Subject: a foldable camera drone to carry our motors

We make small brushless motors and want a product of our own to put them in: a foldable camera quadcopter for beginners and families. We plan 100,000 a year, assembled by hand on our own line. It is a cheap product. Tooling can be spread over the volume, but every gram and minute in each aircraft counts.

It has to live in a soft pouch. Folded, it may be no more than 165 x 100 x 60 mm. Thin propeller blades may stand out at the sides, but not at the ends or the top. Ready to fly, it should weigh no more than 200 g. It must unfold by hand without tools, and nothing may fold back in flight. We want 12 minutes of cruising on a charge, at about 25 W.

The pilot sees live video on a phone and can point the view anywhere from level to straight down while flying. The front should have the look of a multi-lens camera. The aircraft must hold its position indoors, without satellites. It flies in dry weather only.

Beginners land badly. One foot must take three times the aircraft's weight without damage, and the camera must stay off the ground. A broken blade must be replaceable at home with a small key.

The battery is changed by hand, cannot go in upside down, and charges from a 5 V USB supply. Its housing must meet UL 94 V-0.

Our motor is fixed. The bell is 18 mm across and its top is 9.5 mm above the mounting face, with the shaft 4 mm higher. The base has three M1.6 holes on a 9 mm circle. On top are two M2 holes 10 mm apart, in 3.4 mm bosses standing 0.8 mm proud. It gives 3,400 rpm per volt at 3.7 V, 25 W, 0.010 N·m steady and 0.018 N·m peak.

**Design reasoning**

**What the brief turns into**

I design for 165 g, a weight of 1.62 N, so each rotor hovers at 0.41 N. Three times the weight on one foot is 5 N. Cruising at 25 W for 12 minutes takes 5.0 Wh.

Rotor size sets the power. With a 135 mm rotor the ideal hover power is 0.41^1.5 / √(2 × 1.2 × 0.0143) = 1.4 W each, or 5.6 W in all. Small blades and motors may turn only 28% of the supply into that, so I expect about 20 W.

**Getting 135 mm rotors into a pouch**

| Choice | Taken | Rejected | Why it loses |
|---|---|---|---|
| Propeller | Two hinged blades | One rigid piece | Turned along the folded arms, rigid 135 mm propellers make the aircraft 242 mm long; turned across, the rear ones hit the body. Along the arms only 58 mm ones fit, with 2.3 times the hover power. |
| Folded arms | Front pair above rear pair | All on one level | Side by side, another 10.5 mm beam each side takes the width from 89 to 110 mm. |
| Tilt servo | Inside the camera ball | Beside it | 28.4 mm of ball and 14 mm of servo already exceed the 40.8 mm opening in the hood. |

The front pods' undersides are 31 mm above the ground and the rear arms' are at 10 mm. The rear blade screws end at 30.4 mm, so the rear motors pass under the front arms with 0.6 mm to spare while the hinge springs hold the arms level. A hand pressing down on a front arm can close that gap. The price is a fixed order: rear arms first, then front.

Open, the motors stand 184 mm apart in front, 176 mm at the rear and 150 mm fore and aft. That leaves nearly 15 mm between front and rear discs.

**Rotors on the given motor**

Full throttle should give about 0.9 N a rotor, 2.2 times the weight in all. If half the shaft power is lost in the blade, that takes 9.2 W at 9,500 rpm, or 0.009 N·m. The motor gives 0.010 N·m steadily. Hovering takes about 2.8 W at 6,500 rpm, or 0.004 N·m, so direct drive is enough for that. Full throttle passes by less than a tenth on a guessed loss: its torque must be measured, and its duration limited if it is higher.

Each blade turns on a shoulder screw. The 3.2 mm shoulder bottoms on the bell's boss and leaves about 0.1 mm of end play, so the blade swings out freely as it spins. A 1.3 mm hex key changes it.

**An arm that stays out without a lock button**

The motor's reaction acts about the same vertical direction as the fold, and peaks at 0.018 N·m. A spring pushes a toothed cam into V grooves under the arm's hub with 14 N. The grooves lie 5° past each stop, so the 45° flank keeps driving the arm home: 14 N × 3.6 mm = 0.05 N·m. Opening by hand takes about 0.6 N at the motor, plus friction.

The ends of the shells' slots are the stops. The hub runs on a 5.1 mm post moulded into the lower shell, with 0.15 mm of play.

**A bad landing on one leg**

The front legs stand under the motors, and two feet under the tail carry the rear. With 5 N on a leg, 88.5 mm out, the arm tries to tip on its post. A thrust face above and a rest below stop it before the hub binds. They act 11 mm apart, and the spring adds its 14 N, so the thrust face carries (5 × 94.4 + 14 × 5.9) / 11 = 50 N. The pivot screw reaches 6.8 mm into the post. How far this load pries on the screw and bends the post at its flats is still to be worked out.

The arm's root is a channel 7 mm high with 1.1 mm walls, and sees about 16 MPa. A zigzag rib braces the open channel against twisting.

One weak spot is the retainer that forms the thrust face. If the load spreads over 5 mm, a 1.2 mm flange would see 6 × 50 × 1.45 / (5 × 1.2²) = 60 MPa, and ABS yields at about 45 MPa. The flange is therefore 1.8 mm thick and sees 6 × 50 × 1.45 / (5 × 1.8²) = 27 MPa. The upper shell backs it from 0.05 mm above. Drop tests must decide.

If the legs give way, two skids under the nose reach the ground first. The ball is then 2 mm clear with the camera level, and about 1 mm at the worst tilt.

**Pointing the camera**

The servo's output is held still in one cheek, so its case turns the ball through 0 to 90°. With 9 g lying 5 mm off the axis, the load is 0.0004 N·m against 0.010 N·m rated. Two dummy eyes and three metal rings give the multi-lens look. A second camera in the belly measures drift over the floor for position hold.

**Battery and charging**

One 3.7 V, 1,800 mAh cell holds 6.7 Wh, so 12 minutes uses 75% of it. At 15 C it can give 27 A; full throttle needs about 16 A. Speeding up all four motors at once takes the whole 27 A for a moment, so the controllers must limit that surge. The pack slides in from the tail and latches. Bevels on its upper corners match the door, so it will not enter upside down. It charges out of the aircraft, from a socket in its side. At 5 V and 0.6 A that takes over two hours.

**Materials and processes at 100,000 a year**

| Pieces | Material | Process | What it asks of the shape |
|---|---|---|---|
| Shells, tray, arms, covers, camera housing, small fittings | ABS | Injection moulding | Walls of about 1.2 mm, 1° draft; slides only for side holes |
| Detent cam | Acetal | Injection moulding | Teeth, forks and pocket open along the axis |
| Blades | PA6 | Injection moulding | Two hands, marked with one bar or two |
| Battery case and lid | PC-ABS V0 | Injection moulding, ultrasonic weld | One slide each |
| Lamp strip; camera face | PC; acrylic | Injection moulding | Polished cavity for the face |
| Lens rings | Aluminium 5052 | Stamping | Flat, 0.3 mm |
| Blade screw | C10C steel | Cold heading, thread rolling, nickel, then the nylon patch | Plain shoulder |
| Detent spring | Spring steel | Coiling | Closed ends |
| Three boards | FR4 | Etching, reflow | Flat outlines |

The motors come from the customer. Servo, cameras, WiFi module, cell, connectors, grommets and the other screws are stock. The 39 thread-forming screws come in two diameters, which suits hand assembly.

**Wires through a folding joint**

Three 1 mm wires run under each arm's ribs and round the hub at a radius of about 4.2 mm. Folding a front arm by 117° moves them only 8.6 mm, which a slack loop in the body takes up. Silicone beads protect the solder joints. The flight board stands on four soft grommets.

**Assembly and service**

1. Build arms, camera nose, video unit, top and battery as groups.
2. Fit belly camera, lamps, video unit, battery plug and nose in the lower shell.
3. Drop springs, cams and arms on the posts. Each arm goes on 30° folded, so the cam's teeth lie on the flat of the hub and the cam can find its lugs.
4. Screw on the front retainers, then the tray, whose cups hold the rear arms. All four arms now stay put with the body open.
5. Fit the flight board and solder the wires.
6. Close the top, fit the blades and slide in the battery.

For service, the pivot caps twist off with a 2 mm hex key.

**Check against the brief**

| Target | Verdict |
|---|---|
| Folded 165 x 100 x 60 mm | Met: 147 x 89 x 51 mm, with the rear blades standing out at the sides |
| 200 g | Met on paper: 165 g. A sum piece by piece comes nearer 174 g, or 0.43 N a rotor; to be weighed |
| 12 minutes at 25 W | 5.0 of 6.7 Wh; to be tested |
| Unfolds by hand, stays open | Met: 0.6 N plus friction at the motor; 0.05 against 0.018 N·m |
| View level to straight down | Met: 0 to 90°. With the camera level, the front propellers will show in the picture's upper corners: they come within 49° of the lens's axis, and it sees to 60°. A narrower lens or a cropped picture is needed |
| Three times the weight on one foot | Not fully shown: the retainer's flange sees 27 MPa, and ABS yields at about 45 MPa, but the post's flats and the pivot screw need their own sums; drop tests must decide |
| Camera off the ground | Met on a flat floor, by only about 1 mm on the skids at the worst tilt; hard landings and soft ground to be tested |
| Indoor position hold, live video | To be tested |
| Blade changed with a key | Not yet shown to be safe: a plain screw would need fresh locking compound at home, or it could work loose and throw the blade. So every blade screw has a nylon locking patch, and each spare blade brings a new screw. The patch's grip in only 2 mm of thread is to be tested |
| Multi-lens look, given motor | Met; torque at full throttle to be measured |
| Battery by hand, one way up, USB | Met; charging is slow |
| UL 94 V-0 housing | Met if the chosen grade is rated V-0 at 1.1 mm |
| Dry weather | Met; nothing is sealed |
| Cheap | Not costed; parts, tooling and assembly minutes must be priced before release |

Pulling the battery is the only hard disconnect. With the rotors turning, that takes a hand between rear discs 41 mm apart. This hazard stays open: the power key on the deck should cut the motors by hardware too, which isn't in the model yet. To back the pilot's stop by radio, the flight board has a watchdog circuit that shuts off all four motors if the processor hangs; tests must rule out false trips in flight. Like the board's other chips, it isn't drawn.

**Blade screws, flange and watchdog to test before a family flies**

The patch must hold its screw, the flange, post and pivot screw must survive the drops, and the watchdog must stop the motors only when it should. All three tests hold up the release, and so does the power key's missing hardware cut-off.

design.py (build123d, millimetres) builds the pieces and their assembly, and ends with product, the parts list, where each made piece names the folder of its shop programs. Its other words: bodies: what moves as one, the first standing still; joins: how the copies of a body hold; joints: a tree, each at 0 in the pose drawn; stops: copies that meet at the end of a range; followers: pushed along until they touch; springs: their two ends; cables: drawn only; order: each copy with the way it comes from, and how far; show: about six seconds of the product at work; limbs: a latch, tab or flap that bends as part of its piece; yearly: how many are made in a year; spec: the ratings, loads, sizes and flows of such a product; drives: what moves each axis; tools: tool points with their payload; balances: it walks, flies, swims or balances. Part 1 of 3:

FILE: design.py
"""Folding camera quadcopter. The nose points to -y; the aircraft's left is +x."""

import math
from functools import cache

from build123d import *


# Mouldings
WALL = 1.2
DRAFT = 1.0  # walls, degrees
PIN_DRAFT = 0.5  # posts, ribs and cored holes, degrees
PLAY = 0.2  # running fits between mouldings
SMALL_SCREW, LARGE_SCREW = 1.4, 1.7  # thread-forming screws
PILOT = {SMALL_SCREW: 1.1, LARGE_SCREW: 1.35}
CLEAR = {SMALL_SCREW: 1.6, LARGE_SCREW: 1.9}
HEAD_ROOM = {SMALL_SCREW: 3.1, LARGE_SCREW: 3.6}

# Arms, in their own frame: the pivot is the z axis, the arm runs along x, z = 0 is the pod's underside
ARM_WIDTH, ARM_HEIGHT, ARM_WALL, ARM_EDGE = 10.5, 11, 1.1, 1.3
ARM_OFFSET = 5  # the arm's middle line passes beside its pivot, so that it folds flat along the body
NECK_ANGLE, ROOT_R = 27, 6
ROOT_Z, HUB_Z, HUB_D = 4, 4.4, 7.2  # underside of the thin root, and of the hub within it
CREST_RISE, CREST_RAMP, CREST_X = 0.5, 2, (26, 15.5)  # a front beam's top steps up along a slanting crease: its height, its run, its near and far end
WIRE_EXIT, BRIDGE_Z, HUB_TIES = (165, 230), 5.4, (-124, -65)  # the wires leave the ring over a bridge, on the side that stays inside the body
TRUSS_RIB, TRUSS_PITCH, TRUSS_Z = 0.9, 8, (6.5, 3.9)  # zigzag ribs; their lower edge in the root and in the beam
HUB_RIB_REACH = 14  # at the least: past the neck, where the beam's wall is straight
MARK_BAR, MARK_PITCH, MARK_HEIGHT = (0.8, 3), 1.8, 0.2
POD_D, POD_HEIGHT, MOTOR_Z = 20, 8.8, 5.8
COVER_BOSS_Z, COVER_START = 2.6, 14
LEG_SCREW_R, LEG_SCREW_ANGLE, COVER_RESTS = 6.2, 72, (-130, -20, 20, 130)  # in the pod
LEG_OUT, LEG_TOP, LEG_TIP = 3, (9.6, 8.4), (4.6, 4.2)
ARMS = {
    "front": dict(pivot=(20.5, -28), z=31, heading=-30, fold=117, hand=-1, length=85.5, step=(20.5, 25.5)),
    "rear": dict(pivot=(21, 30), z=10, heading=30, fold=-114, hand=1, length=80.5, step=(23, 29.5)),
}
FRONT, REAR = ARMS["front"], ARMS["rear"]

# Pivot and detent, heights from the pod's underside; one size for all four arms
POST_D, POST_FLATS, POST_PLAY, POST_PILOT, SEAT_Z = 5.1, 4.2, 0.15, 8.5, -0.8
POST_TOP = 12.6  # in front; the rear posts reach the tray
THRUST_Z, REST_Z, REST_R = ARM_HEIGHT + 0.05, ROOT_Z - 0.1, 6.6  # the ring lies between a thrust face above and a rest under its inner rim
RETAINER_D, RETAINER_HUB, RETAINER_FLANGE, CUP_REACH = 10.2, 7.3, 1.8, 5
CAM_D, CAM_THICK, CAM_POCKET, TOOTH_HEIGHT, TOOTH_TIP = 9, 1.7, 0.8, 0.75, 0.4
LUG_WIDTH, FORK_TINE, FORK_R, FORK_THICK, FORK_PLAY = 2.4, 1.3, 6, 1.2, 0.12  # two forks on two lugs key the cam at its rim, within 0.7 degrees
LUG_LEAD_IN = 0.4  # leads the forks onto the lugs as the spring is pressed
FITTING_FOLD = 30  # degrees that an arm is folded as it goes on: the teeth lie on its hub's flat, and leave the cam free to find the lugs
SPRING_D, SPRING_WIRE, SPRING_COILS, SPRING_FREE = 7, 0.65, 2, 7.9  # 14 N holds an arm, open or folded, on its stop with 0.05 N m, and level on its thrust face with 0.07 N m
DETENT_LEAD = 5  # degrees that each groove lies past its stop: the tooth stays on the flank and presses the arm home
CAM_LIFT = round(HUB_D / 2 * math.tan(math.radians(DETENT_LEAD)), 2)
CAM_Z = HUB_Z - 0.05 - CAM_LIFT - CAM_THICK
SPRING_FITTED = CAM_Z + CAM_POCKET - SEAT_Z

# Body: plans are the corners (x, y, radius) of the left half, from nose to tail
BELLY, BELLY_EDGE = 8, 3
FLOOR = BELLY + WALL
NOSE, TAIL, BULKHEAD = -56.5, 48, -44.3
REAR_SEAM, NOSE_SEAM, SILL = REAR["z"] + ARM_HEIGHT + 0.4, FRONT["z"] + SEAT_Z, FRONT["z"] + ROOT_Z - 0.4
SEAM = [(-90, NOSE_SEAM), (-42, NOSE_SEAM), (-41.7, SILL), (-8, SILL), (14, REAR_SEAM), (90, REAR_SEAM)]  # (y, z)
UPPER_PLAN = [(24.8, NOSE - 0.2, 6), (26.8, -22, 12), (20.5, -5, 20), (18.4, TAIL, 4)]  # the hood's sides lean in, not out
SHOULDER_PLAN = [(24.7, NOSE - 0.1, 5.9), (26.6, -22, 12), (17.5, 2.5, 0)]
TUB_PLAN = [(19.2, BULKHEAD, 4), (20.35, -8, 60), (20, 14, 60), (18.6, TAIL + 0.2, 4.2)]
SHOULDER_Z = NOSE_SEAM - 1.6
DECK, DECK_CREST, DECK_R_ALONG, DECK_R_ACROSS, DECK_EDGE = 48.6, -3, 440, 125, 1.3
TAIL_SLOPE = [(37, 46.8), (TAIL, 30)]  # (y, z)
FACET = [(-28, 16, 11), (-14, 15.5, 19), (-3, 15.2, 30), (52, 13, 30)]  # y, the crease's x, slope
BROW_STEP, NOSE_DRAFT, NOSE_CREASE = 0.8, 2, [(-47.5, 42), (-53, NOSE_SEAM)]  # the brow's step runs on down the hood's sides, (y, z), and fades out at the seam
BROW_LINE = [(32, -47.3, 0), (20.3, -47.8, 1.5), (17, -53.2, 1.5)]
ARCH_HALF, ARCH_TOP, ARCH_R, ARCH_BEVEL = 20.4, 40.8, 6, 0.7
HOOD_LEG_Y, HOOD_LEG_Z = -49.5, 22.4
HOOD_LEG_PLAN = [(ARCH_HALF + 0.2, HOOD_LEG_Y, 0.6), (ARCH_HALF + 0.2, NOSE + 0.6, 0.6), (24.3, NOSE + 3, 3), (24.7, HOOD_LEG_Y, 0.6)]
HOOD_SCREW = (21, -42.4)  # from below, close behind a front arm's open stop
TAIL_SCREW, TAIL_SCREW_Z = (12.2, 41.8), 33  # from above, in wells of the tail's slope, into the tray
TAIL_NICK_X, TAIL_NICK_Y = (6.5, 10), 34.6  # beside the tongue, in the deck's rear edge
BOSS_D, BOSS_TOP, BOSS_BLEND, CAP_SEAT_D, CAP_D, CAP_HEX = 12, 48, 1, 7.5, 5.2, 2
CAP_FLOOR = FRONT["z"] + POST_TOP + WALL
BULGE_PLAN = [(14, 15.5, 0), (27.2, 26.8, 7), (27.2, 35, 7), (14, 45, 0)]
BULGE_SCOOP, BULGE_SCOOP_R = (34.5, 41), 15.3  # (x, z) of the hollow that blends it into the side
REAR_SLOT_Z = 11.5
FOLDED_STOP = 18.7  # along a front arm, where its slot ends; beyond the stop the arm lands on the rear bulge
TONGUE_HALF, TONGUE_GROOVE, TONGUE_DEEP = 5.9, 0.5, 0.3
BUTTON_Y, BUTTON_D, BUTTON_TRAVEL, BUTTON_PLAY = -5.5, 6.1, 0.25, 0.25
STRIP_HALF, STRIP_Y = 2.7, (2.2, 34)
SIDE_VENT_Y, SIDE_VENT_Z = (-12.5, 1), (11.8, 17.8)
TAIL_VENTS, TAIL_VENT_Y = (-8, -4, 0, 4, 8), (41, 44.8)
FOOT, FOOT_D = (9, 38), 7
PAD, PAD_D, PAD_Z = (15.2, -21), 5, 4.5
SKID_D, SKID_Z = 5, 1.5  # under the yoke's posts: in a hard landing they meet the ground while the ball is 2 clear of it

# Motor, bought: z = 0 is its mounting face
BELL_D, BELL_Z, BELL_TOP, BELL_WALL, BELL_ROOF = 18, 3.3, 9.5, 0.5, 0.8
STATOR_D, STACK_Z, STACK, SLOTS, POLES = 15, 3.3, 3, 9, 12
BASE_THICK, TUBE_D, TUBE_TOP, SHAFT_D, SHAFT_TIP = 2, 6.2, 7.2, 2, 4
BEARING_D, BEARING_WIDTH, BEARING_Z = 5, 2.3, (0.5, 4.9)  # 682ZZ
MOTOR_SCREW, MOTOR_SCREW_R = 1.6, 4.5  # three M1.6 on a 9 mm circle
HINGE_R, BLADE_THREAD, THREAD_RELIEF = 5, 2, 0.4  # two M2, 10 apart, with 2 of full thread
SPIGOT_D, SPIGOT_HEIGHT = 3.4, 0.8  # the tapped bosses stand proud, inside the blades' roots, so that the screws end 1 above the coils
HINGE_Z = BELL_TOP + SPIGOT_HEIGHT
BELL_VENTS = (50, 130, 230, 310)

# Blade: station, leading edge y, trailing edge y, their heights, thickness
BLADE_ROWS = [(0, 2.2, -2.2, 3.9, 3.5, 1.8), (4, 3.6, -2.9, 4.1, 3, 1.7), (9, 6.4, -5.3, 4.3, 1.7, 1.5), (16, 8.4, -8.2, 4.4, 0.3, 1.3),
              (25, 8.3, -10.2, 4.3, -0.2, 1.15), (37, 7, -9.8, 4.2, 0.6, 1), (48, 5.1, -7.4, 4, 1.7, 0.9), (56, 3.6, -4.8, 3.9, 2.5, 0.85), (62.5, 2.2, -2.2, 3.8, 3.1, 0.8)]
BLADE_EDGE, BLADE_CAMBER = 0.6, 0.04
BLADE_SWING = (-131.8, 124.9)  # an anticlockwise blade's way from straight out until it meets the motor's shaft
BLADE_BOSS_D, BLADE_BOSS_HEIGHT, BLADE_BOSS_WAIST = 6, 5, 3.7
SHOULDER_D, SHOULDER_LENGTH, BLADE_HEAD_D, BLADE_HEAD_HEIGHT, BLADE_SCREW_TIP, BLADE_KEY = 2.6, 3.2, 4, 1.1, 2.4, 1.3

# Rotors: arm, side, sense seen from above, heading of the line of the two hinges, headings of the two blades
ROTORS = {"front left": (FRONT, 1, -1, 107, (158, 55)), "front right": (FRONT, -1, 1, 56, (-43, 119)),
          "rear left": (REAR, 1, 1, 35, (126, 123)), "rear right": (REAR, -1, -1, 134, (88, 70))}

# Camera ball, in its own frame: the tilt axis is x
BALL_AT, BALL_R, BALL_FLAT, TILT = (0, -63.5, 21.5), 17.5, 14.2, 90
COLLAR_R, COLLAR_Y, BARREL_R, BARREL_Y, FACE_R, FACE_THICK = 12.6, 13, 10.3, 15.8, 9, 1.3
FACE_Y, FLANGE_R, FLANGE_Y = BARREL_Y - 0.1 - FACE_THICK, 11, (10.7, 11.7)
CAMERA_SEAT = FACE_Y - 1.1
LENS_Z, LENS_RING, EYE_AT, EYE_RING = 3.7, (7.8, 6.4), (4.2, -4.2), (4.7, 3.5)
RING_THICK, FACE_NOTCH_X, BALL_GROOVE = 0.3, 6.6, (0.4, 0.15)
BARREL_KEYS, KEY_PLAY = {1: 2, -1: 1.2}, 0.04
BALL_SCREWS = [(6.8, 2.4), (-6.7, -3.1)]  # (y, z), behind the cheeks
TRUNNION_D, SPLINE_D, SPLINE_TEETH, SPLINE_X = 6.4, 3.9, 12, (9.3, 11.6)
SERVO_HALF, SERVO_WIDTH, SERVO_LENGTH = 7, 8.2, 16.3
CAMERA_SIDE, CAMERA_DEEP, LENS_D, LENS_LENGTH = 8, 4.2, 5.8, 2.1  # 8 x 8 module

# Yoke: cheeks stand along x; the frame's depths are measured forward from the origin
CHEEK_R, CHEEK_X, HUBCAP_R, HUBCAP_X, SIDE_CAP_R, SIDE_CAP_X = 10, (14.5, 18.2), 6.6, 21.2, 4.3, 22.7
SIDE_CAP_FACE = 5.4  # across the flats of its oblong face
CHEEK_TAIL, CHEEK_TAIL_HALF, CHEEK_SCREW_X, CHEEK_SCREW_Z = 10.5, 5.5, 17.2, 3.2
FRAME_BACK, FRAME_FRONT = -BULKHEAD + 0.2, -BALL_AT[1] - CHEEK_TAIL
FRAME_OUTLINE = [(22.4, 5.5, 4), (22.4, 22, 1), (20.1, 22, 0), (20.1, 40.4, 5.7)]  # (x, z, radius)
FRAME_EAR = (10.5, -40.2)

# Battery and the tunnel's cover
PACK_HALF, PACK_Y, PACK_Z, PACK_WALL, PACK_SPLIT = 14.2, (-24, 57), (9.5, 25), 1.1, 21.5
PACK_BEVEL, GRIP_RIBS = 2.8, (50.5, 52.5, 54.5)  # the lid's bevels and the door's refuse a pack that is upside down; ribs under its end for the finger
CELL, CELL_Y = (25, 60, 11), -4.8  # 112560 pouch: width, length, thickness; its front end
LATCH_HALF, LATCH_THICK, LATCH_ROOT, LATCH_TIP, LATCH_PRESS = 6.2, 1.6, 30, 54.5, 5.1  # about 4 N on its pad lets go
LATCH_Z = (26.15, 26.9, 27.8)  # its underside at the root, in the door and at the tip
BARB_Y, BARB_TOP, DOOR_TOP = 46.45, 29.75, 28.6
RAIL_X, GUARD_X, GUARD_Y = PACK_HALF + 0.05, PACK_HALF + 0.3, 24.5  # inner faces of the side rails, and of the walls that keep the rear wires off the pack
PLUG_HALF, PLUG_Y, BLADE_PITCH, CONTACT_Z = 7, (-28.2, -25.2), 6, 18.5
PACK_STOP_Z, GUIDE_WEB = 16.5, 1
SOCKET_HALF, SOCKET_Z, CONTACT_LENGTH = 5.5, (15.6, PACK_SPLIT - 0.05), 4.5
SOCKET_LEAD_IN = 0.6
CHARGE_HALF, CHARGE_Y, CHARGE_Z, CHARGE_THICK, CHARGE_HOLES = 12.6, (-22.4, -7.2), 11.8, 0.8, [(-10.6, -20.2), (-10.6, -9.4)]
USB_Y, CHARGE_LAMP_Y = -17.4, -10
PEG_HOLE, CELL_PADS = 1.6, [(-3.6, -8.8), (-5.4, -8.8), (-7.2, -8.8)]  # the pads: plus, thermistor, minus
TRAY_Z, TRAY_HALF, TRAY_Y = PACK_Z[1] + 0.3, 14.2, (-34, 44.2)
TRAY_SCREWS, TAIL_REST_Y = [(16.5, -17), (16.5, 4)], 40.4

# Electrics
BOARD_THICK, BOARD_CORNER = 1, 1.5
FLIGHT_HALF, FLIGHT_Y, FLIGHT_Z, FLIGHT_HOLES = 15, (-19, 37), 30.6, [(11, -15), (11, 33)]
GROMMET_D, GROMMET_WAIST, GROMMET_BORE, GROMMET_LIP, GROMMET_SQUEEZE = 5.8, 4, 3, 1.1, 0.4
PHASE_X, PHASE_Y, PHASE_PITCH = 13.4, {"front": -6.5, "rear": 22.5}, 3.5
PHASE_WIRE, ANCHOR_HEIGHT = 1, 2  # 26 AWG
POWER_PADS = [(BLADE_PITCH / 2, -16), (-BLADE_PITCH / 2, -16)]
KEY_BOARD_HALF, KEY_BOARD_Y, KEY_BOARD_Z, KEY_BOARD_HOLES = 9, (-11, 30), 39.8, [(-6.2, 3), (6.2, 22)]
SWITCH_HEIGHT, SWITCH_BODY = 4.3, 3.5
LAMP_PADS = [(6.7, -17.2), (6.7, -15)]
SOCKETS = {"video": (4, (-3.8, -10.6)), "servo": (3, (3.8, -10.6)), "key": (6, (0, 33.4))}  # JST SH, upright: ways, place
SOCKET_HEIGHT, BAROMETER, AERIAL_PAD, KEY_PADS_Y, KEY_PITCH = 4.3, (-7.5, 15.5), (13.4, 10), 27.5, 2
VIDEO_HALF, VIDEO_Y, VIDEO_THICK = 12, -32.2, 0.8
VIDEO_NECK, VIDEO_TOP, RIBBON_X = 9.5, 35, 4.6  # it stands up through the tray, with its sockets opening upward
SINK_SIDE, SINK_DEEP, SINK_Z = 14, 5, 16
VIDEO_FACE = VIDEO_Y - VIDEO_THICK / 2 - 1.2
BELLY_CAMERA_Y, BELLY_CAMERA_Z, LAMP, LAMP_Z = -38.2, FLOOR + 0.9, (14, -36.2), 12.2


def polar(r, angle):
    return r * math.cos(math.radians(angle)), r * math.sin(math.radians(angle))


def turned(x, y, angle, about=(0, 0)):
    c, s = polar(1, angle)
    return about[0] + x * c - y * s, about[1] + x * s + y * c


def both_sides(half):
    """Corners or places of the left half, followed by those of the right."""
    return [*half, *[(-p[0], *p[1:]) for p in reversed(half)]]


def rect(x0, x1, y0, y1, r=0):
    return [(x0, y0, r), (x1, y0, r), (x1, y1, r), (x0, y1, r)]


def outline(corners, z=0, inset=0):
    """A closed outline of lines and arcs through corners (x, y, radius), drawn inset inside them."""
    points = [Vector(c[0], c[1], z) for c in corners]
    way = math.copysign(1, sum(a.cross(b).Z for a, b in zip(points, points[1:] + points[:1])))
    ends = []
    for k, (p, corner) in enumerate(zip(points, corners)):
        a, b = (p - points[k - 1]).normalized(), (points[(k + 1) % len(points)] - p).normalized()
        bend = math.atan2(a.cross(b).Z, a.dot(b))
        p += Vector(-a.Y - b.Y, a.X + b.X) * (way * inset / (1 + a.dot(b)))
        r = max(corner[2] - inset * math.copysign(1, bend * way), 0.1) if len(corner) > 2 and corner[2] else 0
        run = r * math.tan(abs(bend) / 2)
        ends.append((p - a * run, p + b * run, a))
    edges = []
    for (start, end, heading), following in zip(ends, ends[1:] + ends[:1]):
        if start != end:
            edges.append(Edge.make_tangent_arc(start, heading, end))
        edges.append(Edge.make_line(end, following[0]))
    return Wire(edges)


def prism(corners, z0, z1, draft=DRAFT, inset=0, plane=Plane.XY):
    """The outline at z0, drawn out to z1 and narrowing that way by the draft."""
    if not draft:
        return Solid.extrude(plane * Face(outline(corners, z0, inset)), plane.z_dir * (z1 - z0))
    lean = math.tan(math.radians(draft)) * abs(z1 - z0)
    return Solid.make_loft([plane * outline(corners, z0, inset), plane * outline(corners, z1, inset + lean)], ruled=True)


def peg(d, z0, z1, at=(0, 0), draft=PIN_DRAFT, plane=Plane.XY):
    """A post or core pin, d across at z0 and narrowing toward z1 by the draft."""
    base = Plane(plane.from_local_coords((*at, z0)), x_dir=plane.x_dir, z_dir=plane.z_dir * math.copysign(1, z1 - z0))
    if not draft:
        return Solid.make_cylinder(d / 2, abs(z1 - z0), base)
    return Solid.make_cone(d / 2, d / 2 - math.tan(math.radians(draft)) * abs(z1 - z0), abs(z1 - z0), base)


def spun(corners, axis=Axis.Z, plane=Plane.XZ):
    """A half section (radius, height), turned about the axis."""
    return Solid.revolve(plane * Face(outline(corners)), 360, axis)


def across(corners, half=70):
    """A side view (y, z), drawn out across x."""
    return prism(corners, -half, half, 0, plane=Plane.YZ)


def pair(solid):
    return [solid, solid.mirror(Plane.YZ)]


def hexagon(flats):
    return [polar(flats / math.sqrt(3), 60 * k + 30) for k in range(6)]


def rib(a, b, thick):
    """The plan of a straight rib from a to b."""
    return [turned(x, y, math.degrees(math.atan2(b[1] - a[1], b[0] - a[0])), a) for x, y, _ in rect(0, math.dist(a, b), -thick / 2, thick / 2)]


def hand_marks(count, x, y, z0, z1):
    (width, length) = MARK_BAR
    return [prism(rect(x + k * MARK_PITCH, x + k * MARK_PITCH + width, y - length / 2, y + length / 2), z0, z1, 0) for k in range(count)]


def arm_point(arm, x, y, folded=False):
    """Where a point of the left arm lies in the plan."""
    return turned(x, arm["hand"] * y, arm["heading"] + folded * arm["fold"], arm["pivot"])


# ---------------------------------------------------------------- outer bodies


def deck_z(x, y):
    return DECK - (y - DECK_CREST) ** 2 / (2 * DECK_R_ALONG) - x**2 / (2 * DECK_R_ACROSS)


@cache
def under_deck(inset=0):
    """All that lies under the crowned deck, or under a surface inset below it."""
    half, reach = 34, 76
    sag_x, sag_y = half**2 / (2 * DECK_R_ACROSS), reach**2 / (2 * DECK_R_ALONG)
    crown = Face.make_bezier_surface([[(i * half, DECK_CREST + j * reach, DECK - inset + sag_x * (1 - 2 * abs(i)) + sag_y * (1 - 2 * abs(j))) for j in (-1, 0, 1)] for i in (-1, 0, 1)])
    return Solid.extrude(crown, (0, 0, -50))


def facet(inset=0):
    """What the sloping shoulder takes off the hump's left edge."""
    sections = []
    for y, x, slope in FACET:
        z, fall = deck_z(x, y) - inset / math.cos(math.radians(slope)), math.tan(math.radians(slope))
        sections.append(Wire.make_polygon([(x - 1.5, y, z + 1.5 * fall), (30, y, z - (30 - x) * fall), (30, y, 60), (x - 1.5, y, 60)]))
    return Solid.make_loft(sections, ruled=True)


def bulge(inset=0):
    """The swelling over the left rear pivot."""
    with BuildPart() as swelling:
        add(prism(BULGE_PLAN, REAR_SEAM - inset, BULGE_SCOOP[1] - 1 - inset, inset=inset))
        add(peg(2 * (BULGE_SCOOP_R + inset), 0, -60, BULGE_SCOOP, 0, Plane.XZ), mode=Mode.SUBTRACT)
    return swelling.solid()


@cache
def upper_body(inset=0):
    """The upper shell's outside, or with inset its room."""
    (y0, z0), (y1, z1) = TAIL_SLOPE
    tail = [(-90, -10), (y1 + (y1 - y0), -10), (y1 + (y1 - y0), z1 - (z0 - z1)), (y0 - (y1 - y0), z0 + (z0 - z1)), (-90, z0 + (z0 - z1))]
    with BuildPart() as body:
        add(prism(both_sides(UPPER_PLAN), REAR_SEAM - inset, 55, inset=inset))
        add(under_deck(inset), mode=Mode.INTERSECT)
        fillet(body.faces().sort_by(Axis.Z)[-1].edges(), max(DECK_EDGE - inset, 0.5))
        add(pair(bulge(inset)))
        add(prism(tail, -40, 40, 0, inset, Plane.YZ), mode=Mode.INTERSECT)
        add(pair(facet(inset)), mode=Mode.SUBTRACT)
        brow = prism([(32, -70), *both_sides(BROW_LINE), (-32, -70)], 55, 35, 2, -0.35 - inset)
        add(brow.cut(under_deck(inset + BROW_STEP)), mode=Mode.SUBTRACT)
        (y0, z0), (y1, z1) = NOSE_CREASE
        nose = prism([(-70, z1 - 1), (y1 - (y0 - y1) / (z0 - z1), z1 - 1), (y0, z0), (y0, z0 + 4), (-70, z0 + 4)], -40, 40, 0, -inset, Plane.YZ)
        add(nose.cut(prism(both_sides(UPPER_PLAN), NOSE_SEAM - 1, 55, NOSE_DRAFT, inset + 0.2)), mode=Mode.SUBTRACT)
    return body.solid()


def boss_blend():
    """The flare at the foot of the left deck boss. It fades out toward the deck's edge."""
    (x, y), r = FRONT["pivot"], BOSS_D / 2
    deck = Plane((x, y, deck_z(x, y)), x_dir=(1, 0, -x / DECK_R_ACROSS), z_dir=(x / DECK_R_ACROSS, (y - DECK_CREST) / DECK_R_ALONG, 1))
    rings = [(r + BOSS_BLEND + 0.1, -BOSS_BLEND - 0.1, -1.1), (r + BOSS_BLEND - 0.1, -BOSS_BLEND, -0.25), (r - 0.2, 0, 0.6)]  # radius, shift across, height
    return Solid.make_loft([deck * Pos(shift, 0, z) * Wire.make_circle(radius) for radius, shift, z in rings], ruled=True)


@cache
def tub(inset=0):
    """The lower shell's narrow trough, or with inset its room."""
    with BuildPart() as trough:
        add(prism(both_sides(TUB_PLAN), SILL + inset, BELLY + inset, inset=inset))
        fillet(trough.faces().sort_by(Axis.Z)[0].edges(), BELLY_EDGE - inset)
    return trough.solid()


@cache
def lower_body():
    with BuildPart() as body:
        add(prism(both_sides(SHOULDER_PLAN), SILL, SHOULDER_Z))
        add(pair(prism(HOOD_LEG_PLAN, NOSE_SEAM - 0.5, HOOD_LEG_Z, 3)))
        add(prism(rect(-ARCH_HALF, ARCH_HALF, -70, BULKHEAD), SHOULDER_Z - 0.5, 40, 0.5), mode=Mode.SUBTRACT)  # the yoke stands between the hood's legs
        add(tub())
        lug = prism(BULGE_PLAN, REAR_SEAM + 0.5, BELLY, 2)
        add(pair(lug.fillet(1, lug.faces().sort_by(Axis.Z)[0].edges())))
    return body.solid()


def under_seam():
    return across([(-90, -40), *SEAM, (90, -40)])


def arm_plan(arm):
    """An arm seen from above: the ring, the slanting neck and the straight beam."""
    near, far, (c, s) = ARM_OFFSET - ARM_WIDTH / 2, ARM_OFFSET + ARM_WIDTH / 2, polar(1, NECK_ANGLE)
    ring = [(*turned(-ROOT_R, v, NECK_ANGLE), ROOT_R - 0.1) for v in (ROOT_R, -ROOT_R)]
    return [*ring, ((near * c + ROOT_R) / s, near, 4), (arm["length"], near), (arm["length"], far), ((far * c - ROOT_R) / s, far, 4)]


def under_arm(arm, rise=0):
    """All that lies below an arm's stepped underside."""
    a, b = arm["step"]
    return prism([(-30, -60), (130, -60), (130, rise), (b, rise), (a, ROOT_Z + rise), (-30, ROOT_Z + rise)], -40, 40, 0, plane=Plane.XZ)


def bell_room(arm, inset=0):
    """The beam's top falls away round the motor's bell."""
    r, z = BELL_D / 2 + 0.7 + 1.2 * inset, POD_HEIGHT - 0.4 * inset
    return spun([(0, MOTOR_Z - inset), (r, MOTOR_Z - inset), (r + 0.1, z), (r + 4, z + 4), (0, z + 4)]).translate((arm["length"], ARM_OFFSET, 0))


def over_root(inset=0):
    """All that lies above a front arm's top, which is lower at the root."""
    heading = math.degrees(math.atan2(CREST_X[0] - CREST_X[1], ARM_WIDTH))
    z, crease = ARM_HEIGHT - inset, Plane((sum(CREST_X) / 2, ARM_OFFSET, 0), x_dir=(*polar(1, heading), 0), z_dir=(*polar(1, heading - 90), 0))
    return prism([(-40, z), (0, z), (2 * CREST_RAMP, z + 2 * CREST_RISE), (-40, z + 2 * CREST_RISE)], -40, 40, 0, plane=crease)


@cache
def arm_body(arm_name, inset=0):
    """An arm's outside, or with inset its channel."""
    arm = ARMS[arm_name]
    with BuildPart() as body:
        add(prism(arm_plan(arm), -inset, ARM_HEIGHT + CREST_RISE * (arm is FRONT) - inset, inset=inset))
        if arm is FRONT:
            add(over_root(inset), mode=Mode.SUBTRACT)
        rim = [e for face in body.faces() if face.normal_at().Z < 0.5 for e in face.edges()]
        fillet([e for e in body.edges() if e in rim and e.bounding_box().min.Z > ROOT_Z and e.center().X < arm["length"] - 2], max(ARM_EDGE - inset, 0.5))
        add(bell_room(arm, inset), mode=Mode.SUBTRACT)
        if not inset:
            pod = peg(POD_D, 0, POD_HEIGHT, (arm["length"], ARM_OFFSET), DRAFT)
            add(pod.fillet(0.4, pod.edges().group_by(Axis.Z)[-1]))
            add(under_arm(arm), mode=Mode.SUBTRACT)
    return body.solid()


def leg(inset=0):
    """The tapering leg under a front pod, or with inset its hollow."""
    ends = [outline(rect(-l / 2, l / 2, -w / 2, w / 2, 0.36 * w), z, inset) for (l, w), z in ((LEG_TOP, 0.5 + inset), (LEG_TIP, -FRONT["z"] + 2 * inset))]
    return Solid.make_loft(ends, ruled=True).translate((FRONT["length"] + LEG_OUT, 0, 0))


def blade_line(row, rise=0):
    """Trailing edge, crown and leading edge of a blade's section; rise 1 is its back, -1 its face."""
    r, lead, trail, z_lead, z_trail, thick = row
    crown = (z_lead + z_trail) / 2 + BLADE_CAMBER * (lead - trail) + rise * thick / 2
    return Vector(r, trail, z_trail + rise * BLADE_EDGE / 2), Vector(r, (lead + trail) / 2, crown), Vector(r, lead, z_lead + rise * BLADE_EDGE / 2)


def ball_body(inset=0):
    """The left half of the camera ball, or with inset its room."""
    r, x = BALL_R - inset, BALL_FLAT - inset
    with BuildPart() as ball:
        with BuildSketch():
            with BuildLine():
                RadiusArc((0, r), (x, math.sqrt(r * r - x * x)), r)
                Polyline((x, math.sqrt(r * r - x * x)), (x, 0), (-inset, 0), *[(-inset, r - 0.1)] * bool(inset), (0, r))
            make_face()
        revolve(axis=Axis.X)
        y = COLLAR_Y - inset
        add(spun([(0, y + 1.3), (2 * COLLAR_R, y - 1.3), (2 * COLLAR_R, 25), (0, 25)], Axis.Y, Plane.XY).mirror(Plane.XZ), mode=Mode.SUBTRACT)  # flattened for the lens
    return ball.solid()


def cheek_body(inset=0):
    """A cheek about the z axis with its tail along +x, or with inset its room."""
    with BuildPart() as cheek:
        disc = peg(2 * (CHEEK_R - inset), CHEEK_X[0] - inset, CHEEK_X[1] - inset, draft=2)
        add(disc.chamfer(0.5, None, disc.edges().group_by(Axis.Z)[-1]))
        hub = peg(2 * (HUBCAP_R - inset), CHEEK_X[0], HUBCAP_X - inset, draft=2)
        add(hub.chamfer(0.4, None, hub.edges().group_by(Axis.Z)[-1]))
        if not inset:
            add(prism(rect(0, CHEEK_TAIL, -CHEEK_TAIL_HALF, CHEEK_TAIL_HALF), CHEEK_X[0], ARCH_HALF - 0.4))
    return cheek.solid()


# ---------------------------------------------------------------- openings that shells and their moulds share


def front_slot():
    """The left front arm's way through the upper shell; its ends are the arm's stops."""
    near, far = ARM_OFFSET - ARM_WIDTH / 2 - 0.03, ARM_OFFSET + ARM_WIDTH / 2 + 0.03
    end = arm_point(FRONT, FOLDED_STOP, near, True)
    corners = [arm_point(FRONT, 34, far), arm_point(FRONT, 4, far), (16, -38), (16, end[1]), end, arm_point(FRONT, 28, near, True), (45, 0)]
    slot = prism(corners, FRONT["z"] - 2, FRONT["z"] + ARM_HEIGHT + 0.4, inset=-2 * math.tan(math.radians(DRAFT)))
    return slot.fillet(ARM_EDGE, slot.edges().group_by(Axis.Z)[-1])


def rear_slot():
    """The left rear arm's way through the lower shell; its ends are the arm's stops."""
    opened = [arm_point(REAR, *turned(u, ROOT_R - 0.07, NECK_ANGLE)) for u in (16, 4.6)]
    folded = [arm_point(REAR, *turned(u, 0.07 - ROOT_R, NECK_ANGLE), True) for u in (4.6, 16)]
    return prism([*opened, (14.8, opened[1][1]), (14.8, folded[0][1]), *folded, (36, 20), (36, 44)], REAR_SLOT_Z, REAR_SEAM + 1, -DRAFT)


def arch():
    """The camera's opening in the hood, bevelled along its front edge."""
    corners, front = rect(-ARCH_HALF, ARCH_HALF, 0, ARCH_TOP, ARCH_R), -NOSE - ARCH_BEVEL
    return prism(corners, -BULKHEAD, front, 0, plane=Plane.XZ).fuse(prism(corners, front, front + 3, -45, plane=Plane.XZ))


def battery_door(z0, z1):
    return prism(rect(-PACK_HALF - 0.3, PACK_HALF + 0.3, TAIL - 5, TAIL + 8), z0, z1, -DRAFT)


def door_head():
    """The door's upper half: bevelled like the battery's lid, with a notch for the latch."""
    x, notch = PACK_HALF + 0.3, LATCH_HALF + 0.4
    half = [(x + 0.2, REAR_SEAM - 1), (x + 0.1, TRAY_Z - PACK_BEVEL - 0.3), (x - PACK_BEVEL - 0.2, TRAY_Z), (notch + 0.1, TRAY_Z), (notch, DOOR_TOP)]
    return prism(both_sides(half), 5 - TAIL, -8 - TAIL, 0, plane=Plane.XZ)


def tail_well(more=0):
    return peg(HEAD_ROOM[LARGE_SCREW] + 2 * more, TAIL_SCREW_Z - more, 46, TAIL_SCREW, -DRAFT)


def strip_shape(z0, z1, inset=0, draft=DRAFT):
    corners = [(-STRIP_HALF, STRIP_Y[0], STRIP_HALF - 0.2), (STRIP_HALF, STRIP_Y[0], STRIP_HALF - 0.2), (STRIP_HALF, STRIP_Y[1], 0.4), (-STRIP_HALF, STRIP_Y[1], 0.4)]
    return prism(corners, z0, z1, draft, inset)


def tail_vents():
    return [prism(rect(x - 0.9, x + 0.9, *TAIL_VENT_Y, 0.5), 46, 29.5) for x in TAIL_VENTS]


def side_vent():
    return prism(rect(*SIDE_VENT_Y, *SIDE_VENT_Z, 2.6), 17, 45, -DRAFT, plane=Plane.YZ)


def bulkhead_notches():
    return [prism(rect(-half, half, BULKHEAD - 3, BULKHEAD + 1.8), z, SILL, -DRAFT) for half, z in ((FRAME_EAR[0] + 3.2, TRAY_Z), (5, 15))]


def post_across(z):
    """A pivot post's diameter at a height of its arm."""
    return POST_D - 2 * (z - SEAT_Z) * math.tan(math.radians(PIN_DRAFT))


def post_top(arm):
    return arm["z"] + POST_TOP if arm is FRONT else TRAY_Z


def post(arm):
    """The left pivot post on its seat. It is round where the hub runs; two flats at the tip of a front one key the retainer."""
    (x, y), top = arm["pivot"], post_top(arm)
    with BuildPart() as stud:
        add(peg(POST_D, arm["z"] + SEAT_Z, top, (x, y)))
        chamfer(stud.edges().group_by(Axis.Z)[-1], 0.3)
        if arm is FRONT:
            add([prism(rect(x + way * POST_FLATS / 2, x + way * 4, y - 4, y + 4), arm["z"] + THRUST_Z, top + 1, 0) for way in (1, -1)], mode=Mode.SUBTRACT)
    return stud.solid()


def retainer_room(at):
    return peg(RETAINER_D + PLAY, FRONT["z"] + THRUST_Z + RETAINER_FLANGE + 0.05, SILL, at, -DRAFT)


def tray_post(x, y):
    return prism(rect(x - 1.8, x + 3.6, y - 1.8, y + 1.8, 1.5), TRAY_Z, BELLY, -PIN_DRAFT)


# ---------------------------------------------------------------- body


@cache
def make_upper_shell():
    with BuildPart() as shell:
        add(upper_body())
        boss = peg(BOSS_D + 0.3, FRONT["z"] + ARM_HEIGHT, BOSS_TOP, FRONT["pivot"], 2)
        add(pair(boss.fillet(0.5, boss.edges().group_by(Axis.Z)[-1])))
        add(pair(boss_blend()))
        add(upper_body(WALL), mode=Mode.SUBTRACT)
        add(under_seam(), mode=Mode.SUBTRACT)
        add([*pair(front_slot()), arch(), door_head()], mode=Mode.SUBTRACT)
        add(tail_vents(), mode=Mode.SUBTRACT)
        y, z = TAIL_NICK_Y, deck_z(TAIL_NICK_X[0], TAIL_NICK_Y)
        add(pair(prism([(y, z + 0.1), (y + 4, z - 1.5), (y + 4, z + 1), (y, z + 1)], *TAIL_NICK_X, 0, plane=Plane.YZ)), mode=Mode.SUBTRACT)

        # the tongue's seam, the window of the charge lamps, the button's hole
        outer, inner = TONGUE_HALF + TONGUE_GROOVE / 2, TONGUE_HALF - TONGUE_GROOVE / 2
        seam = both_sides([(outer, BUTTON_Y - outer, outer - 0.2), (outer, 41), (inner, 41), (inner, BUTTON_Y - inner, inner - 0.2)])
        add(prism(seam, 44, 50, 0).cut(under_deck(TONGUE_DEEP)), mode=Mode.SUBTRACT)
        add([strip_shape(44, 50, -0.1), peg(BUTTON_D + 0.3, 46, 50, (0, BUTTON_Y), DRAFT)], mode=Mode.SUBTRACT)

        # front pivots: a sleeve steadies the retainer's hub, and holds the cap
        for at in both_sides([FRONT["pivot"]]):
            add(peg(CAP_SEAT_D + 2.2, BOSS_TOP - 1, CAP_FLOOR - WALL - 0.4, at))
            add([retainer_room(at), peg(RETAINER_HUB + 0.1, CAP_FLOOR - 2, 50, at, -DRAFT)], mode=Mode.SUBTRACT)

        # a buttress behind each front arm's open stop, and one behind its folded stop
        far, stop = ARM_OFFSET + ARM_WIDTH / 2 + 0.3, arm_point(FRONT, FOLDED_STOP, 0, True)[1] + 0.5
        for plan in ([arm_point(FRONT, u, v) for u, v, _ in rect(-3, 14, far, far + 1.1)], rect(FLIGHT_HALF + 0.4, FRONT["pivot"][0] + 0.3, stop, stop + 1.1)):
            add(pair((prism(plan, SILL + 0.2, DECK, -PIN_DRAFT) & upper_body(WALL / 2)).solid()))

        # columns that screw the hood to the lower shell's shoulders, and carry the open stops' load there
        add(pair((peg(3.6, NOSE_SEAM, DECK, HOOD_SCREW, -PIN_DRAFT) & upper_body(WALL / 2)).solid()))
        add(pair(peg(PILOT[LARGE_SCREW] + 0.06, NOSE_SEAM - 0.1, NOSE_SEAM + 13, HOOD_SCREW)), mode=Mode.SUBTRACT)

        # wells of the tail's two screws
        add(pair((peg(HEAD_ROOM[LARGE_SCREW] + 2, TAIL_SCREW_Z - WALL, DECK, TAIL_SCREW, -DRAFT) & upper_body(WALL / 2)).solid()))
        add([*pair(tail_well()), *pair(peg(CLEAR[LARGE_SCREW], TAIL_SCREW_Z - 2, TAIL_SCREW_Z + 1, TAIL_SCREW, 0))], mode=Mode.SUBTRACT)

        # bosses of the key board
        for at in KEY_BOARD_HOLES:
            add(peg(3.1, KEY_BOARD_Z + BOARD_THICK, deck_z(*at) - 0.7, at, -PIN_DRAFT))
            add(peg(PILOT[SMALL_SCREW], KEY_BOARD_Z, KEY_BOARD_Z + 6, at, 0), mode=Mode.SUBTRACT)
    return shell.part


def belly_cores(more=0):
    """The pins that core the left posts from below, up to a floor under their pilots."""
    (x, y), floor = FRONT["pivot"], POST_PILOT + WALL
    pins = [(at, 2, BELLY, TRAY_Z - floor + 1) for at in TRAY_SCREWS]
    pins += [(FRAME_EAR, 2.2, SKID_Z, TRAY_Z - floor), (REAR["pivot"], 2.6, BELLY, TRAY_Z - floor), ((x + 0.3, y), 2, SHOULDER_Z, post_top(FRONT) - floor)]
    return [peg(d + 2 * more, z0 - 0.2, z1 + more, at) for at, d, z0, z1 in pins]


def belly_holes():
    """The belly camera's window and the air inlets."""
    holes = [peg(LENS_D + 0.3, BELLY - 1, FLOOR + 2, (0, BELLY_CAMERA_Y), DRAFT)]
    holes += [prism(rect(-9, 9, y - 0.9, y + 0.9, 0.7), BELLY - 1, FLOOR + 1) for y in (VIDEO_Y + 2, *range(-14, 7, 5))]  # under the video module, and under the battery
    return holes + pair(prism(rect(5.8, 7.6, BELLY_CAMERA_Y - 2, VIDEO_FACE + 0.4, 0.7), BELLY - 1, FLOOR + 1))  # under the heat sink


def lug_room(more=0):
    """The hollow of the left rear lug."""
    return prism(BULGE_PLAN, FLOOR - more, REAR_SEAM + 0.5, -2, WALL - more + (REAR_SEAM + 0.5 - FLOOR) * math.tan(math.radians(2)))


def leg_room(more=0):
    """The hollow of the hood's left leg."""
    return prism(HOOD_LEG_PLAN, NOSE_SEAM + 0.5, HOOD_LEG_Z + WALL - more, 3, 1.05 - more)


@cache
def make_lower_shell():
    with BuildPart() as shell:
        add(lower_body())
        for (at, d, z, draft) in ((FOOT, FOOT_D, 0, 8), (PAD, PAD_D, PAD_Z, 5), (FRAME_EAR, SKID_D, SKID_Z, 2)):  # rear feet, the belly's pads, the nose's skids
            foot = peg(d, FLOOR - 0.2, z, at, draft)
            add(pair(foot.fillet(0.8, foot.edges().group_by(Axis.Z)[0])))
        add([tub(WALL), *pair(lug_room()), *pair(leg_room())], mode=Mode.SUBTRACT)
        add([*pair(peg(FOOT_D - 2 * WALL, FLOOR + 0.1, WALL, FOOT, 8)), *pair(peg(PAD_D - 2.2, FLOOR + 0.5, PAD_Z + WALL, PAD, 5))], mode=Mode.SUBTRACT)
        add(prism(both_sides(SHOULDER_PLAN), SILL + 1, NOSE_SEAM, inset=WALL), mode=Mode.SUBTRACT)
        add(under_seam(), mode=Mode.INTERSECT)
        add([*pair(rear_slot()), *pair(side_vent()), *bulkhead_notches(), battery_door(FLOOR, REAR_SEAM + 1)], mode=Mode.SUBTRACT)

        # pivots: a well for the cam, the post, the two lugs that key the cam, and a rest under the ring, opposite the open arm
        ribs = []
        for arm in ARMS.values():
            (x, y), seat, top = arm["pivot"], arm["z"] + SEAT_Z, arm["z"] + REST_Z
            well = peg(CAM_D + 0.3, seat, top + 0.1, (x, y), -PIN_DRAFT)
            lugs = [prism(rect(x - LUG_WIDTH / 2, x + LUG_WIDTH / 2, y + way * (CAM_D / 2 + 0.2), y + way * REST_R), top, seat - 0.5, -PIN_DRAFT) for way in (1, -1)]
            lugs = [lug.chamfer(LUG_LEAD_IN, None, lug.edges().group_by(Axis.Z)[-1]) for lug in lugs]
            add(pair(well), mode=Mode.SUBTRACT)
            add([solid for left in (post(arm), *lugs) for solid in pair(left)])
            inner, outer = [turned(-r, 0, arm["heading"], (x, y)) for r in (1.5, REST_R + 0.6 * (arm is REAR))]
            ribs += [prism(rib(inner, outer, WALL), top, BELLY, -PIN_DRAFT).cut(well)]
        ribs += [peg(POST_D, NOSE_SEAM, BELLY, FRONT["pivot"], -PIN_DRAFT)]  # a front post's inner side runs on down the wall

        # the tray's posts and rests, the battery's rails, and the walls between it and the rear wires
        rail, (first, last) = REAR["z"] + REST_Z - 0.4, [y for _, y in TRAY_SCREWS]
        ribs += [tray_post(*at) for at in TRAY_SCREWS]
        ribs += [prism(rect(GUARD_X + 0.2, 16.7, TAIL_REST_Y - 0.5, TAIL_REST_Y + 0.5), TRAY_Z, BELLY, -PIN_DRAFT),
                 prism(rect(16, 19.6, TAIL_REST_Y - 0.45, TAIL_REST_Y + 0.45), REAR_SEAM - 0.4, BELLY, -PIN_DRAFT).cut(rear_slot())]
        ribs += [prism(rect(PACK_HALF - 2.6, PACK_HALF - 1.6, first, TAIL - 4), PACK_Z[0] - 0.1, BELLY, 0)]
        ribs += [prism([(RAIL_X, first - 1), (RAIL_X + 1, first - 1), (RAIL_X + 1, TAIL - 4), (RAIL_X + 1.5, TAIL), (RAIL_X + 0.6, TAIL), (RAIL_X, TAIL - 4)], rail, BELLY, -PIN_DRAFT)]
        ribs += [prism(rect(GUARD_X, GUARD_X + 0.9, last, GUARD_Y), TRAY_Z - 0.1, BELLY, -PIN_DRAFT)]

        # the yoke's posts, the lamps' seats and the belly camera's pocket
        x, y = FRAME_EAR
        ribs += [peg(3.6, TRAY_Z, BELLY, FRAME_EAR, -PIN_DRAFT), prism(rect(x - 0.5, x + 0.5, BULKHEAD, y), TRAY_Z - 0.5, BELLY, -PIN_DRAFT)]
        ribs += [peg(5, LAMP_Z, BELLY, LAMP, -DRAFT)]
        ribs += [prism(rect(CAMERA_SIDE / 2 + 0.15, CAMERA_SIDE / 2 + 1.25, BULKHEAD, BELLY_CAMERA_Y + 3), FLOOR + 3, BELLY, -PIN_DRAFT)]

        # grooved guides of the video module and the battery plug
        for half, y0, y1, top in ((VIDEO_HALF, VIDEO_Y - VIDEO_THICK / 2, VIDEO_Y + VIDEO_THICK / 2, 17), (PLUG_HALF, PLUG_Y[0] + 1, PLUG_Y[1] - 1.2, 21)):
            groove = prism(rect(0, half + 0.1, y0 - 0.1, y1 + 0.1), FLOOR, top + 1, -PIN_DRAFT)
            ribs += [prism(rect(half - 1, half + 1.15, y0 - 1.05, y1 + 1.05), top, BELLY, -PIN_DRAFT).cut(groove)]
        ribs += [prism(rect(VIDEO_HALF - 0.9, VIDEO_HALF + 0.2, VIDEO_Y + 1, PACK_Y[0] - 0.05), PACK_STOP_Z, BELLY, -PIN_DRAFT)]  # stops the battery short of its plug
        y = sum(PLUG_Y) / 2
        ribs += [prism(rib((PLUG_HALF + 0.6, y), (VIDEO_HALF - 0.4, y), GUIDE_WEB), PACK_STOP_Z, BELLY, -PIN_DRAFT)]  # braces the plug's guide on that stop
        for web in ribs:
            add(pair((web & tub(WALL / 2)).solid()))
        add(peg(CAMERA_SIDE + 0.6, BELLY_CAMERA_Z, FLOOR - 0.3, (0, BELLY_CAMERA_Y), -DRAFT))

        add([*belly_holes(), *[pin for left in belly_cores() for pin in pair(left)]], mode=Mode.SUBTRACT)
        add([*pair(peg(3.1, BELLY - 1, LAMP_Z + 1, LAMP, 0)), *pair(peg(CLEAR[LARGE_SCREW], SHOULDER_Z - 0.1, NOSE_SEAM + 0.1, HOOD_SCREW, 0))], mode=Mode.SUBTRACT)
        pilots = [(at, TRAY_Z, 6.5) for at in (*TRAY_SCREWS, FRAME_EAR)] + [(arm["pivot"], post_top(arm), POST_PILOT) for arm in ARMS.values()]
        add([pin for at, top, deep in pilots for pin in pair(peg(PILOT[LARGE_SCREW] + 0.06, top + 0.1, top - deep, at))], mode=Mode.SUBTRACT)
    return shell.part

def make_tray():
    """The slotted cover of the battery's tunnel. It carries the flight board, and its two cups keep the rear arms on their posts."""
    top, post_z, post_top = TRAY_Z + WALL, FLIGHT_Z - GROMMET_LIP, FLIGHT_Z + BOARD_THICK + GROMMET_LIP - GROMMET_SQUEEZE
    (x, y), thrust, notch = REAR["pivot"], REAR["z"] + THRUST_Z, LATCH_HALF + 0.4
    with BuildPart() as tray:
        with BuildSketch(Plane.XY.offset(TRAY_Z)):
            with Locations((0, sum(TRAY_Y) / 2)):
                RectangleRounded(2 * TRAY_HALF, TRAY_Y[1] - TRAY_Y[0], 2)
            with Locations(*[(0, v) for _, v in TRAY_SCREWS]):
                SlotCenterToCenter(2 * TRAY_SCREWS[0][0], 4)
            with Locations((0, TAIL_REST_Y)):
                RectangleRounded(33, 3.6, 1)
            with Locations((0, (GUARD_Y + TAIL_REST_Y) / 2)):
                Rectangle(2 * GUARD_X + 2, TAIL_REST_Y - GUARD_Y)
            with Locations((0, y)):
                SlotCenterToCenter(2 * x, RETAINER_HUB + PLAY)
            with Locations(*both_sides([turned(CUP_REACH - 2.5, 0, REAR["heading"], (x, y))])):
                Circle(2.6)
            with Locations(*both_sides([*TRAY_SCREWS, (x, y)])):
                Circle(CLEAR[LARGE_SCREW] / 2, mode=Mode.SUBTRACT)
            with Locations(*[(u, v) for u in (-10, -4, 4, 10) for v in (-4.5, 16.5)]):
                SlotOverall(13, 2.6, rotation=90, mode=Mode.SUBTRACT)
            with Locations((0, PLUG_Y[0] - 5)):
                RectangleRounded(2 * VIDEO_NECK + 0.6, 10.6, 1, mode=Mode.SUBTRACT)  # for the video module and the power leads
            with Locations((0, LATCH_ROOT + 7)):
                RectangleRounded(2 * notch, 20, 1, mode=Mode.SUBTRACT)  # for the latch
        extrude(amount=WALL)
        add(pair(prism(rect(notch + 0.1, notch + 1, PLUG_Y[0] + 1, TRAY_Y[1] - 0.5), top, top + 1.2)))
        add([prism(rect(-TRAY_HALF + 0.6, TRAY_HALF - 0.6, v - 0.45, v + 0.45), top, top + 1.2) for v in (-22, 7, LATCH_ROOT - 4.5)])
        add(pair(prism(rect(notch + 0.5, x - 2.2, y - 1.5, y - 0.5), top, top + 1.8)))

        # a cup over each rear post, with a lobe toward the open arm; a skirt keeps the wires off the battery
        add([*pair(peg(RETAINER_HUB, thrust, TRAY_Z, (x, y), -PIN_DRAFT)), *pair(peg(5, thrust, TRAY_Z, turned(CUP_REACH - 2.5, 0, REAR["heading"], (x, y)), -PIN_DRAFT))])
        add([*pair(peg(post_across(THRUST_Z) + 0.1, thrust, TRAY_Z, (x, y))), *pair(peg(POST_D + 0.5, thrust, thrust + 0.4, (x, y), 45))], mode=Mode.SUBTRACT)
        add(pair(prism(rect(GUARD_X, GUARD_X + 1, GUARD_Y + 0.4, TAIL_REST_Y - 1), TRAY_Z, thrust + 0.4, PIN_DRAFT)))
        for at in both_sides([TAIL_SCREW]):
            add(peg(3.6, top, TAIL_SCREW_Z - WALL, at))
            add(peg(PILOT[LARGE_SCREW] + 0.06, TAIL_SCREW_Z - WALL, top - 0.3, at), mode=Mode.SUBTRACT)
        for at in both_sides(FLIGHT_HOLES):
            add([peg(4.6, top, post_z, at), peg(GROMMET_BORE + 0.04, post_z, post_top, at)])
            add(peg(PILOT[SMALL_SCREW] + 0.04, post_top, post_top - 5, at), mode=Mode.SUBTRACT)
    return tray.part


def make_pivot_retainer():
    """Keeps a front arm, its cam and its spring on the post while the body is open. Its flange is the arm's thrust face."""
    floor = POST_TOP - THRUST_Z
    with BuildPart() as retainer:
        add(peg(RETAINER_HUB, 0, floor + WALL))
        chamfer(retainer.edges().group_by(Axis.Z)[-1], 0.4)
        add(peg(RETAINER_D, 0, RETAINER_FLANGE, draft=DRAFT))
        with BuildSketch():
            Circle(post_across(THRUST_Z) / 2 + 0.05)
            Rectangle(POST_FLATS + 0.1, POST_D + 1, mode=Mode.INTERSECT)
        extrude(amount=floor, mode=Mode.SUBTRACT)
        add([peg(POST_D + 0.4, 0, 0.35, draft=45), peg(CLEAR[LARGE_SCREW], 0, floor + WALL, draft=0)], mode=Mode.SUBTRACT)
    return retainer.part


def make_pivot_cap():
    """Hides a front pivot's screw. A ring of tape holds it on the retainer, and a hex key twists it off."""
    height = BOSS_TOP - CAP_FLOOR
    with BuildPart() as cap:
        add(peg(CAP_SEAT_D - PLAY, 0, height - 1))
        chamfer(cap.edges().group_by(Axis.Z)[0], 0.3)
        add(peg(CAP_D, height - 1, height, draft=3))
        fillet(cap.edges().group_by(Axis.Z)[-1], 0.3)
        add(peg(HEAD_ROOM[LARGE_SCREW], 0, 1.5, draft=3), mode=Mode.SUBTRACT)
        add(prism(hexagon(CAP_HEX), height, height - 0.8, 3), mode=Mode.SUBTRACT)
    return cap.part


def make_power_button():
    """Stands on the switch, with play between its flange and the deck. It is flush, so the deck stops the finger."""
    foot = KEY_BOARD_Z + BOARD_THICK + SWITCH_HEIGHT
    flange, top = deck_z(0, BUTTON_Y - 4) - WALL - BUTTON_PLAY - foot, deck_z(0, BUTTON_Y) - foot
    with BuildPart() as button:
        add([peg(3, flange - 1, 0, draft=3), peg(BUTTON_D + 1.9, flange - 1, flange, draft=DRAFT), peg(BUTTON_D, flange, top, draft=DRAFT)])
        fillet(button.edges().group_by(Axis.Z)[-1], 0.3)
        add(prism(rect(-0.3, 0.3, -1.5, 1.5), top, top - 0.2, 5), mode=Mode.SUBTRACT)
    return button.part


def make_lamp_strip():
    """The dark window over the charge lamps; its flange is bonded under the deck."""
    with BuildPart() as strip:
        add(strip_shape(43, 50, -1.2) & under_deck(WALL + 0.03))
        add(strip_shape(44, 50) & under_deck(0.05))
        add(under_deck(WALL + 1.05), mode=Mode.SUBTRACT)
    return strip.part


# ---------------------------------------------------------------- arms


def beam_screws(arm):
    return [(arm["step"][1] + 5, 0), (arm["length"] - POD_D / 2 - 4.5, 0)]


def leg_screws(arm):
    """Two more screws flank a front leg, so that a knock on its foot passes straight into the pod."""
    return [turned(LEG_SCREW_R, 0, way * LEG_SCREW_ANGLE, (arm["length"], 0)) for way in (1, -1)] if arm is FRONT else []


def cover_screws(arm):
    return beam_screws(arm) + leg_screws(arm)


def motor_screws():
    return [polar(MOTOR_SCREW_R, 120 * k) for k in range(3)]


def sector(r0, r1, angles, z0, z1, draft):
    """Part of a ring, narrowing toward z1 by the draft."""
    fan = prism([(0, 0), *[polar(2 * r1, a) for a in (angles[0], sum(angles) / 2, angles[1])]], z0, z1, draft)
    return (peg(2 * r1, z0, z1, draft=draft).cut(peg(2 * r0, z0, z1, draft=-draft)) & fan).solid()


def wire_exit(arm):
    """Over the bridge the wires' groove is open: upward on a rear arm, whose ring shows, and outward too on a front arm."""
    return sector(HUB_D / 2, 9 if arm is FRONT else ROOT_R - ARM_WALL, WIRE_EXIT, BRIDGE_Z, ARM_HEIGHT + 1, -PIN_DRAFT)


def truss(arm):
    """The corners of the zigzag rib, from wall to wall; a cover screw's boss stands in the middle of a run."""
    (first, _), (last, _) = beam_screws(arm)
    runs = round((last - first) / TRUSS_PITCH)
    reach = ARM_WIDTH / 2 - ARM_WALL / 2 - 0.2
    return [(first + (k - 2.5) * (last - first) / runs, ARM_OFFSET - reach * (-1) ** k) for k in range(runs + 4)]


@cache
def arm_piece(name):
    """An arm whose beam passes on the +y side of its pivot: a channel that is open below, and braced against twisting."""
    arm = ARMS[name]
    pod, floor, half = (arm["length"], ARM_OFFSET), MOTOR_Z - WALL, ARM_WIDTH / 2 - ARM_WALL - 0.02
    with BuildPart() as piece:
        add(arm_body(name))
        add(arm_body(name, ARM_WALL), mode=Mode.SUBTRACT)

        # the zigzag rib starts at the hub's rib, which runs on into the beam's wall; the wires lie between it and the cover
        (a, b), corners = arm["step"], truss(arm)
        wire_way = prism([(-30, 0), (130, 0), (130, TRUSS_Z[1]), (b + 2.5, TRUSS_Z[1]), (a + 0.5, TRUSS_Z[0]), (-30, TRUSS_Z[0])], -40, 40, 0, plane=Plane.XZ)
        for start, end in zip(corners, corners[1:]):
            add(prism(rib(start, end, TRUSS_RIB), TRUSS_Z[1] - 1, ARM_HEIGHT + 1, -PIN_DRAFT).cut(wire_way) & arm_body(name, 0.3))
        rib_end = (max(corners[0][0], HUB_RIB_REACH), corners[0][1])
        add(prism(rib((HUB_D / 2 - 0.5, 0), rib_end, ARM_WALL), ROOT_Z + ARM_WALL + 0.1, ARM_HEIGHT - 0.5, -PIN_DRAFT) & arm_body(name, 0.3))

        # pod: the motor's pocket above its floor, the screws' room below, and the wires' way
        add(peg(POD_D - 2 * WALL, POD_HEIGHT + 0.1, MOTOR_Z, pod, DRAFT), mode=Mode.SUBTRACT)
        add(peg(POD_D - 2 * WALL, -1, floor, pod, DRAFT), mode=Mode.SUBTRACT)
        add(prism(rect(pod[0] - 14, pod[0] - 5, ARM_OFFSET - half, ARM_OFFSET + half), -ARM_WALL, floor), mode=Mode.SUBTRACT)
        add([prism([turned(x, y, a, pod) for x, y, _ in rect(7.2, 9.2, -0.45, 0.45)], ARM_WALL, floor + 0.3, -DRAFT) for a in COVER_RESTS])  # the cover's rests
        add([peg(MOTOR_SCREW + 0.2, floor, MOTOR_Z, turned(*at, 0, pod), 0) for at in motor_screws()], mode=Mode.SUBTRACT)
        add([peg(4.6, floor, MOTOR_Z, pod, 0), prism(rect(pod[0] - 8.2, pod[0] - 4.6, ARM_OFFSET - 1.9, ARM_OFFSET + 1.9, 0.6), floor - 0.1, MOTOR_Z + 0.1, 0)], mode=Mode.SUBTRACT)

        # ring: a hub, tied to the wall by two ribs and by the bridge under the wires
        add(peg(HUB_D, HUB_Z, ARM_HEIGHT - 0.5, draft=-PIN_DRAFT))
        add([prism(rib(polar(HUB_D / 2 - 0.5, a), polar(ROOT_R - 0.6, a), ARM_WALL), HUB_Z, ARM_HEIGHT - 0.7, -PIN_DRAFT) for a in HUB_TIES])
        add(sector(HUB_D / 2 - 0.5, ROOT_R - 0.6, (WIRE_EXIT[0] + 1, WIRE_EXIT[1] - 1), HUB_Z, BRIDGE_Z + 0.5, 0))
        add(wire_exit(arm), mode=Mode.SUBTRACT)
        add(peg(post_across(HUB_Z) + POST_PLAY, HUB_Z - 0.1, ARM_HEIGHT + 0.1, draft=PIN_DRAFT), mode=Mode.SUBTRACT)
        add(peg(POST_D + 0.8, HUB_Z - 0.1, HUB_Z + 0.4, draft=45), mode=Mode.SUBTRACT)
        past = math.copysign(DETENT_LEAD, arm["fold"])
        for heading in (arm["heading"] - past, arm["heading"] + arm["fold"] + past):  # detent grooves, open and folded
            add(tooth(-HUB_D / 2 - 0.3, HUB_D / 2 + 0.3, HUB_Z - 0.05, 0.1).rotate(Axis.Z, -arm["hand"] * heading), mode=Mode.SUBTRACT)

        for x, y in beam_screws(arm):
            add(peg(3.1, COVER_BOSS_Z, ARM_HEIGHT - 0.5, (x, ARM_OFFSET + y), -PIN_DRAFT))
        for x, y in leg_screws(arm):  # these bosses rise into the gaps of the motor's base
            add([peg(3.1, COVER_BOSS_Z, floor + 0.3, (x, ARM_OFFSET + y), -PIN_DRAFT), peg(3.1, MOTOR_Z - 0.3, MOTOR_Z + BASE_THICK, (x, ARM_OFFSET + y))])
        add([peg(PILOT[SMALL_SCREW], COVER_BOSS_Z, ARM_HEIGHT - 2, (x, ARM_OFFSET + y), 0) for x, y in cover_screws(arm)], mode=Mode.SUBTRACT)
    return piece.part
